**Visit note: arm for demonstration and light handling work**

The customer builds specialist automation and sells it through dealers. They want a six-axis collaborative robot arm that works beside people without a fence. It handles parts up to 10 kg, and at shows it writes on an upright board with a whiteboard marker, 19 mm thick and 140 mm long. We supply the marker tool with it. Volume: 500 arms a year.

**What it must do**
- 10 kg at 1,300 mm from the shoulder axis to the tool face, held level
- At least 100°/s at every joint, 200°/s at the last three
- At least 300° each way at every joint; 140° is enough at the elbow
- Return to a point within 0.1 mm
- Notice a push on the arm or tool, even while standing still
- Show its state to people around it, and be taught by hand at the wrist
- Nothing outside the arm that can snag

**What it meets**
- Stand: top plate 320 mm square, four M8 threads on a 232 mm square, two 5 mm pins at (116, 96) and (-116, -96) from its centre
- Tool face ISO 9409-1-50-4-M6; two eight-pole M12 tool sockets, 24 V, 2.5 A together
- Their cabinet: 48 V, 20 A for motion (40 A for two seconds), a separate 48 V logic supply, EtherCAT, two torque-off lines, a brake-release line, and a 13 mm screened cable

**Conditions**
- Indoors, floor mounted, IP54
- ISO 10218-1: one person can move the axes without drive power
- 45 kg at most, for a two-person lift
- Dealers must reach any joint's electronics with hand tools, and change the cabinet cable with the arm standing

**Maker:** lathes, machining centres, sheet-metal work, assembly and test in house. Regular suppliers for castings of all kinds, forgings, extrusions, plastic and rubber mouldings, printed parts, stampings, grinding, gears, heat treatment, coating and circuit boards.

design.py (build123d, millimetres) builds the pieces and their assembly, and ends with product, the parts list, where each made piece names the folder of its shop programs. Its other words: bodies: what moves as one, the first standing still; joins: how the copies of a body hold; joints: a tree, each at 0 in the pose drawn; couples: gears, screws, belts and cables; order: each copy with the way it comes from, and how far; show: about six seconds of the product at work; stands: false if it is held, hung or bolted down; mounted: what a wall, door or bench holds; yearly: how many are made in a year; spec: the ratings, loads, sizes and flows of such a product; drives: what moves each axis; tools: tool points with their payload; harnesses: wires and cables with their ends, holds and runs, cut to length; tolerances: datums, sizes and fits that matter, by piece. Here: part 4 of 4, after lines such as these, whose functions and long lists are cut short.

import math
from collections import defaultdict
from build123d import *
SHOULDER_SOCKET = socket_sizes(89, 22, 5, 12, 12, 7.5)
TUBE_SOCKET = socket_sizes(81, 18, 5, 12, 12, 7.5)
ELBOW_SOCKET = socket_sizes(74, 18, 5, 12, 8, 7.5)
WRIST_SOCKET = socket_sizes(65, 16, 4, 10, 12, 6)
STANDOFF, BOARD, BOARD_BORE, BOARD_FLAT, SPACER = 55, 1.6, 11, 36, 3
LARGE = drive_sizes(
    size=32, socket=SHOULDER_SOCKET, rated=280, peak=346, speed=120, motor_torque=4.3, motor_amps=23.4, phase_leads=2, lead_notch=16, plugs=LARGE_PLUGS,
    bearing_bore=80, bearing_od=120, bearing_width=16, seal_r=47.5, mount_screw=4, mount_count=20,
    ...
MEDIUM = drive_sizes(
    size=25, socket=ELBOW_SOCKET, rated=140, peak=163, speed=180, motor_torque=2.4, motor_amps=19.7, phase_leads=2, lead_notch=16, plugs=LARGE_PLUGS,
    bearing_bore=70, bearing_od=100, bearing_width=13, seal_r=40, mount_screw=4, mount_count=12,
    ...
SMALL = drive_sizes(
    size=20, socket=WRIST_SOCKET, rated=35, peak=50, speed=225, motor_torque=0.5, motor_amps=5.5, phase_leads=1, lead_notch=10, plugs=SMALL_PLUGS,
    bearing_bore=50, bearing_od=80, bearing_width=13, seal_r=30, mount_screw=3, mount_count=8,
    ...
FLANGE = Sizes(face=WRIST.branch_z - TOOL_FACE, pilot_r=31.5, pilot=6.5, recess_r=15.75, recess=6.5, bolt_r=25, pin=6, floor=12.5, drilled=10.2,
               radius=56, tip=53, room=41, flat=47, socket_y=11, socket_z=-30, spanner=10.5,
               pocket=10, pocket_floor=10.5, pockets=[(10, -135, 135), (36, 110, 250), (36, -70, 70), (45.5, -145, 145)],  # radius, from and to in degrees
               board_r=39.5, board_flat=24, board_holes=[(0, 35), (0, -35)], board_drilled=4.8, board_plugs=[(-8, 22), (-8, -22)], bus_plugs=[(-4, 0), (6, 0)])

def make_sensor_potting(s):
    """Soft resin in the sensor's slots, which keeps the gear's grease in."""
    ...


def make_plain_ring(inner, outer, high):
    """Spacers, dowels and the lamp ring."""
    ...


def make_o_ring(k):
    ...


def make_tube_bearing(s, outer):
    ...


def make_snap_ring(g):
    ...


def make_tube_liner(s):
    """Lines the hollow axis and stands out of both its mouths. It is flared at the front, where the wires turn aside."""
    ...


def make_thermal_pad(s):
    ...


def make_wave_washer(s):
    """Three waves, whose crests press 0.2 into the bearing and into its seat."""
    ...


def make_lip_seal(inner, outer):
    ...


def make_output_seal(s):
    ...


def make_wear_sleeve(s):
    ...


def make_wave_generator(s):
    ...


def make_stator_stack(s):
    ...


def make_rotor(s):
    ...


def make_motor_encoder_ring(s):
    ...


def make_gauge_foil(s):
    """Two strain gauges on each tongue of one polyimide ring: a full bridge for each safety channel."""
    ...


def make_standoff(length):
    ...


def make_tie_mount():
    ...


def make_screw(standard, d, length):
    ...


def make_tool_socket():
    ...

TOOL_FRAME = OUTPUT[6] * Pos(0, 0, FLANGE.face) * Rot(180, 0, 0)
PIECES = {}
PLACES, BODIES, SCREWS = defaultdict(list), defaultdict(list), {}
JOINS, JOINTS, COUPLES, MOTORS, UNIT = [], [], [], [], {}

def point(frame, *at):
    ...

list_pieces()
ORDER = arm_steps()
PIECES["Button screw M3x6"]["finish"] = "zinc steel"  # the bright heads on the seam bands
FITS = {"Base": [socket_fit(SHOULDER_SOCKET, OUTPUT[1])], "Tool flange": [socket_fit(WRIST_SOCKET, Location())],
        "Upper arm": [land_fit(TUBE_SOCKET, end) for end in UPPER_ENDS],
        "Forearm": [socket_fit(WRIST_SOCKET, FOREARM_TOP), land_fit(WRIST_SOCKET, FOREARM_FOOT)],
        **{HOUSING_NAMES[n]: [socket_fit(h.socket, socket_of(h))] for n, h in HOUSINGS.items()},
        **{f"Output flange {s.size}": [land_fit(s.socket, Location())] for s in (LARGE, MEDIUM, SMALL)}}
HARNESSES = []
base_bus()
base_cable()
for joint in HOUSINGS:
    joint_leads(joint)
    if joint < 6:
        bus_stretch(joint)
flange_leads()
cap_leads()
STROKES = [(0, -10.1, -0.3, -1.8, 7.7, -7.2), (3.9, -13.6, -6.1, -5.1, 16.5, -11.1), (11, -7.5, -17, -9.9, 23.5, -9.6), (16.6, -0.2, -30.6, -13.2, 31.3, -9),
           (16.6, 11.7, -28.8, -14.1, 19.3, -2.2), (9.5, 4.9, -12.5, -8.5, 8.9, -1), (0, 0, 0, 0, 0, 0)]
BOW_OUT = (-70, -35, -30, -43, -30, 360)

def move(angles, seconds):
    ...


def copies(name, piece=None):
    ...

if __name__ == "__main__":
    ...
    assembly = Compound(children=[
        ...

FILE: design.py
        *copies("Motor encoder ring 20", make_motor_encoder_ring(SMALL)),  # Motor encoder ring 20
        *copies("Motor encoder ring 25", make_motor_encoder_ring(MEDIUM)),  # Motor encoder ring 25
        *copies("Motor encoder ring 32", make_motor_encoder_ring(LARGE)),  # Motor encoder ring 32
        *copies("O-ring 110", make_o_ring(WRIST_SOCKET)),  # O-ring 110
        *copies("O-ring 128", make_o_ring(ELBOW_SOCKET)),  # O-ring 128
        *copies("O-ring 141", make_o_ring(TUBE_SOCKET)),  # O-ring 141
        *copies("O-ring 157", make_o_ring(SHOULDER_SOCKET)),  # O-ring 157
        *copies("Output seal 20", make_output_seal(SMALL)),  # Output seal 20
        *copies("Output seal 25", make_output_seal(MEDIUM)),  # Output seal 25
        *copies("Output seal 32", make_output_seal(LARGE)),  # Output seal 32
        *copies("Rotor 20", make_rotor(SMALL)),  # Rotor 20
        *copies("Rotor 25", make_rotor(MEDIUM)),  # Rotor 25
        *copies("Rotor 32", make_rotor(LARGE)),  # Rotor 32
        *copies("Sealing screw", make_screw("ISO4762", 3, 8)),  # Sealing screw
        *copies("Sensor potting 20", make_sensor_potting(SMALL)),  # Sensor potting 20
        *copies("Sensor potting 25", make_sensor_potting(MEDIUM)),  # Sensor potting 25
        *copies("Sensor potting 32", make_sensor_potting(LARGE)),  # Sensor potting 32
        *copies("Shaft seal 20", make_lip_seal(SMALL.journal / 2, SMALL.journal / 2 + 3.5)),  # Shaft seal 20
        *copies("Shaft seal 25", make_lip_seal(MEDIUM.journal / 2, MEDIUM.journal / 2 + 3.5)),  # Shaft seal 25
        *copies("Shaft seal 32", make_lip_seal(LARGE.journal / 2, LARGE.journal / 2 + 3.5)),  # Shaft seal 32
        *copies("Shaft snap ring 20", make_snap_ring(SMALL.shaft_groove)),  # Shaft snap ring 20
        *copies("Shaft snap ring 25", make_snap_ring(MEDIUM.shaft_groove)),  # Shaft snap ring 25
        *copies("Shaft snap ring 32", make_snap_ring(LARGE.shaft_groove)),  # Shaft snap ring 32
        *copies("Spacer", make_plain_ring(1.35, 2.5, SPACER)),  # Spacer
        *copies("Standoff 15", make_standoff(15)),  # Standoff 15
        *copies("Standoff 25", make_standoff(25)),  # Standoff 25
        *copies("Standoff 45", make_standoff(45)),  # Standoff 45
        *copies("Standoff 55", make_standoff(STANDOFF)),  # Standoff 55
        *copies("Stator 20", make_stator_stack(SMALL)),  # Stator 20
        *copies("Stator 25", make_stator_stack(MEDIUM)),  # Stator 25
        *copies("Stator 32", make_stator_stack(LARGE)),  # Stator 32
        *copies("Strain gauges 20", make_gauge_foil(SMALL)),  # Strain gauges 20
        *copies("Strain gauges 25", make_gauge_foil(MEDIUM)),  # Strain gauges 25
        *copies("Strain gauges 32", make_gauge_foil(LARGE)),  # Strain gauges 32
        *copies("Thermal pad 25", make_thermal_pad(MEDIUM)),  # Thermal pad 25
        *copies("Thermal pad 32", make_thermal_pad(LARGE)),  # Thermal pad 32
        *copies("Tie mount", make_tie_mount()),  # Tie mount
        *copies("Tool dowel", make_plain_ring(0, FLANGE.pin / 2, 12)),  # Tool dowel
        *copies("Tool socket", make_tool_socket()),  # Tool socket
        *copies("Tube bearing inner ring 20", make_tube_bearing(SMALL, outer=False)),  # Tube bearing inner ring 20
        *copies("Tube bearing inner ring 25", make_tube_bearing(MEDIUM, outer=False)),  # Tube bearing inner ring 25
        *copies("Tube bearing inner ring 32", make_tube_bearing(LARGE, outer=False)),  # Tube bearing inner ring 32
        *copies("Tube bearing outer ring 20", make_tube_bearing(SMALL, outer=True)),  # Tube bearing outer ring 20
        *copies("Tube bearing outer ring 25", make_tube_bearing(MEDIUM, outer=True)),  # Tube bearing outer ring 25
        *copies("Tube bearing outer ring 32", make_tube_bearing(LARGE, outer=True)),  # Tube bearing outer ring 32
        *copies("Tube liner 20", make_tube_liner(SMALL)),  # Tube liner 20
        *copies("Tube liner 25", make_tube_liner(MEDIUM)),  # Tube liner 25
        *copies("Tube liner 32", make_tube_liner(LARGE)),  # Tube liner 32
        *copies("Tube seal 20", make_lip_seal(SMALL.tube_r, SMALL.tail / 2)),  # Tube seal 20
        *copies("Tube seal 25", make_lip_seal(MEDIUM.tube_r, MEDIUM.tail / 2)),  # Tube seal 25
        *copies("Tube seal 32", make_lip_seal(LARGE.tube_r, LARGE.tail / 2)),  # Tube seal 32
        *copies("Wave generator 20", make_wave_generator(SMALL)),  # Wave generator 20
        *copies("Wave generator 25", make_wave_generator(MEDIUM)),  # Wave generator 25
        *copies("Wave generator 32", make_wave_generator(LARGE)),  # Wave generator 32
        *copies("Wave washer 20", make_wave_washer(SMALL)),  # Wave washer 20
        *copies("Wave washer 25", make_wave_washer(MEDIUM)),  # Wave washer 25
        *copies("Wave washer 32", make_wave_washer(LARGE)),  # Wave washer 32
        *copies("Wear sleeve 20", make_wear_sleeve(SMALL)),  # Wear sleeve 20
        *copies("Wear sleeve 25", make_wear_sleeve(MEDIUM)),  # Wear sleeve 25
        *copies("Wear sleeve 32", make_wear_sleeve(LARGE)),  # Wear sleeve 32
        *copies("Button screw M3x6"),  # Button screw M3x6
        *copies("Button screw M3x8"),  # Button screw M3x8
        *copies("Button screw M4x8"),  # Button screw M4x8
        *copies("Cap screw M2.5x8"),  # Cap screw M2.5x8
        *copies("Cap screw M3x10"),  # Cap screw M3x10
        *copies("Cap screw M3x16"),  # Cap screw M3x16
        *copies("Cap screw M3x25"),  # Cap screw M3x25
        *copies("Cap screw M3x45"),  # Cap screw M3x45
        *copies("Cap screw M4x16"),  # Cap screw M4x16
        *copies("Cap screw M4x20"),  # Cap screw M4x20
        *copies("Cap screw M4x60"),  # Cap screw M4x60
        *copies("Cap screw M4x8"),  # Cap screw M4x8
        *copies("Cap screw M5x12"),  # Cap screw M5x12
        *copies("Cap screw M5x25"),  # Cap screw M5x25
        *copies("Cap screw M5x30"),  # Cap screw M5x30
        *copies("Cap screw M6x12"),  # Cap screw M6x12
        *copies("Cap screw M6x14"),  # Cap screw M6x14
        *copies("Cap screw M8x16"),  # Cap screw M8x16
        *copies("Countersunk screw M3x10"),  # Countersunk screw M3x10
        *copies("Countersunk screw M4x10"),  # Countersunk screw M4x10
        *copies("Countersunk screw M5x12"),  # Countersunk screw M5x12
        *copies("Set screw M3x4"),  # Set screw M3x4
    ])

product = {
    "name": "Six-axis collaborative robot arm, 10 kg, 1,300 mm",
    "yearly": 500,
    "pieces": PIECES,
    "bodies": BODIES,
    "joins": JOINS,
    "joints": JOINTS,
    "couples": COUPLES,
    "drives": MOTORS,
    "tools": [{"on": "Tool flange-1", "at": point(TOOL_FRAME, 0, 0, 0), "payload_kg": 10}],
    "order": ORDER,
    "harnesses": HARNESSES,
    "tolerances": {name: {"features": fits} for name, fits in FITS.items()},
    "stands": False,
    "mounted": ["Base-1"],
    "show": [*(move(angles, 0.55) for angles in STROKES), move(BOW_OUT, 2.5)],
    "spec": {"grams": 34500,
             "volts": 48, "ip": 54, "mates": [["Tool flange-1", "PCD 50"]]},
}
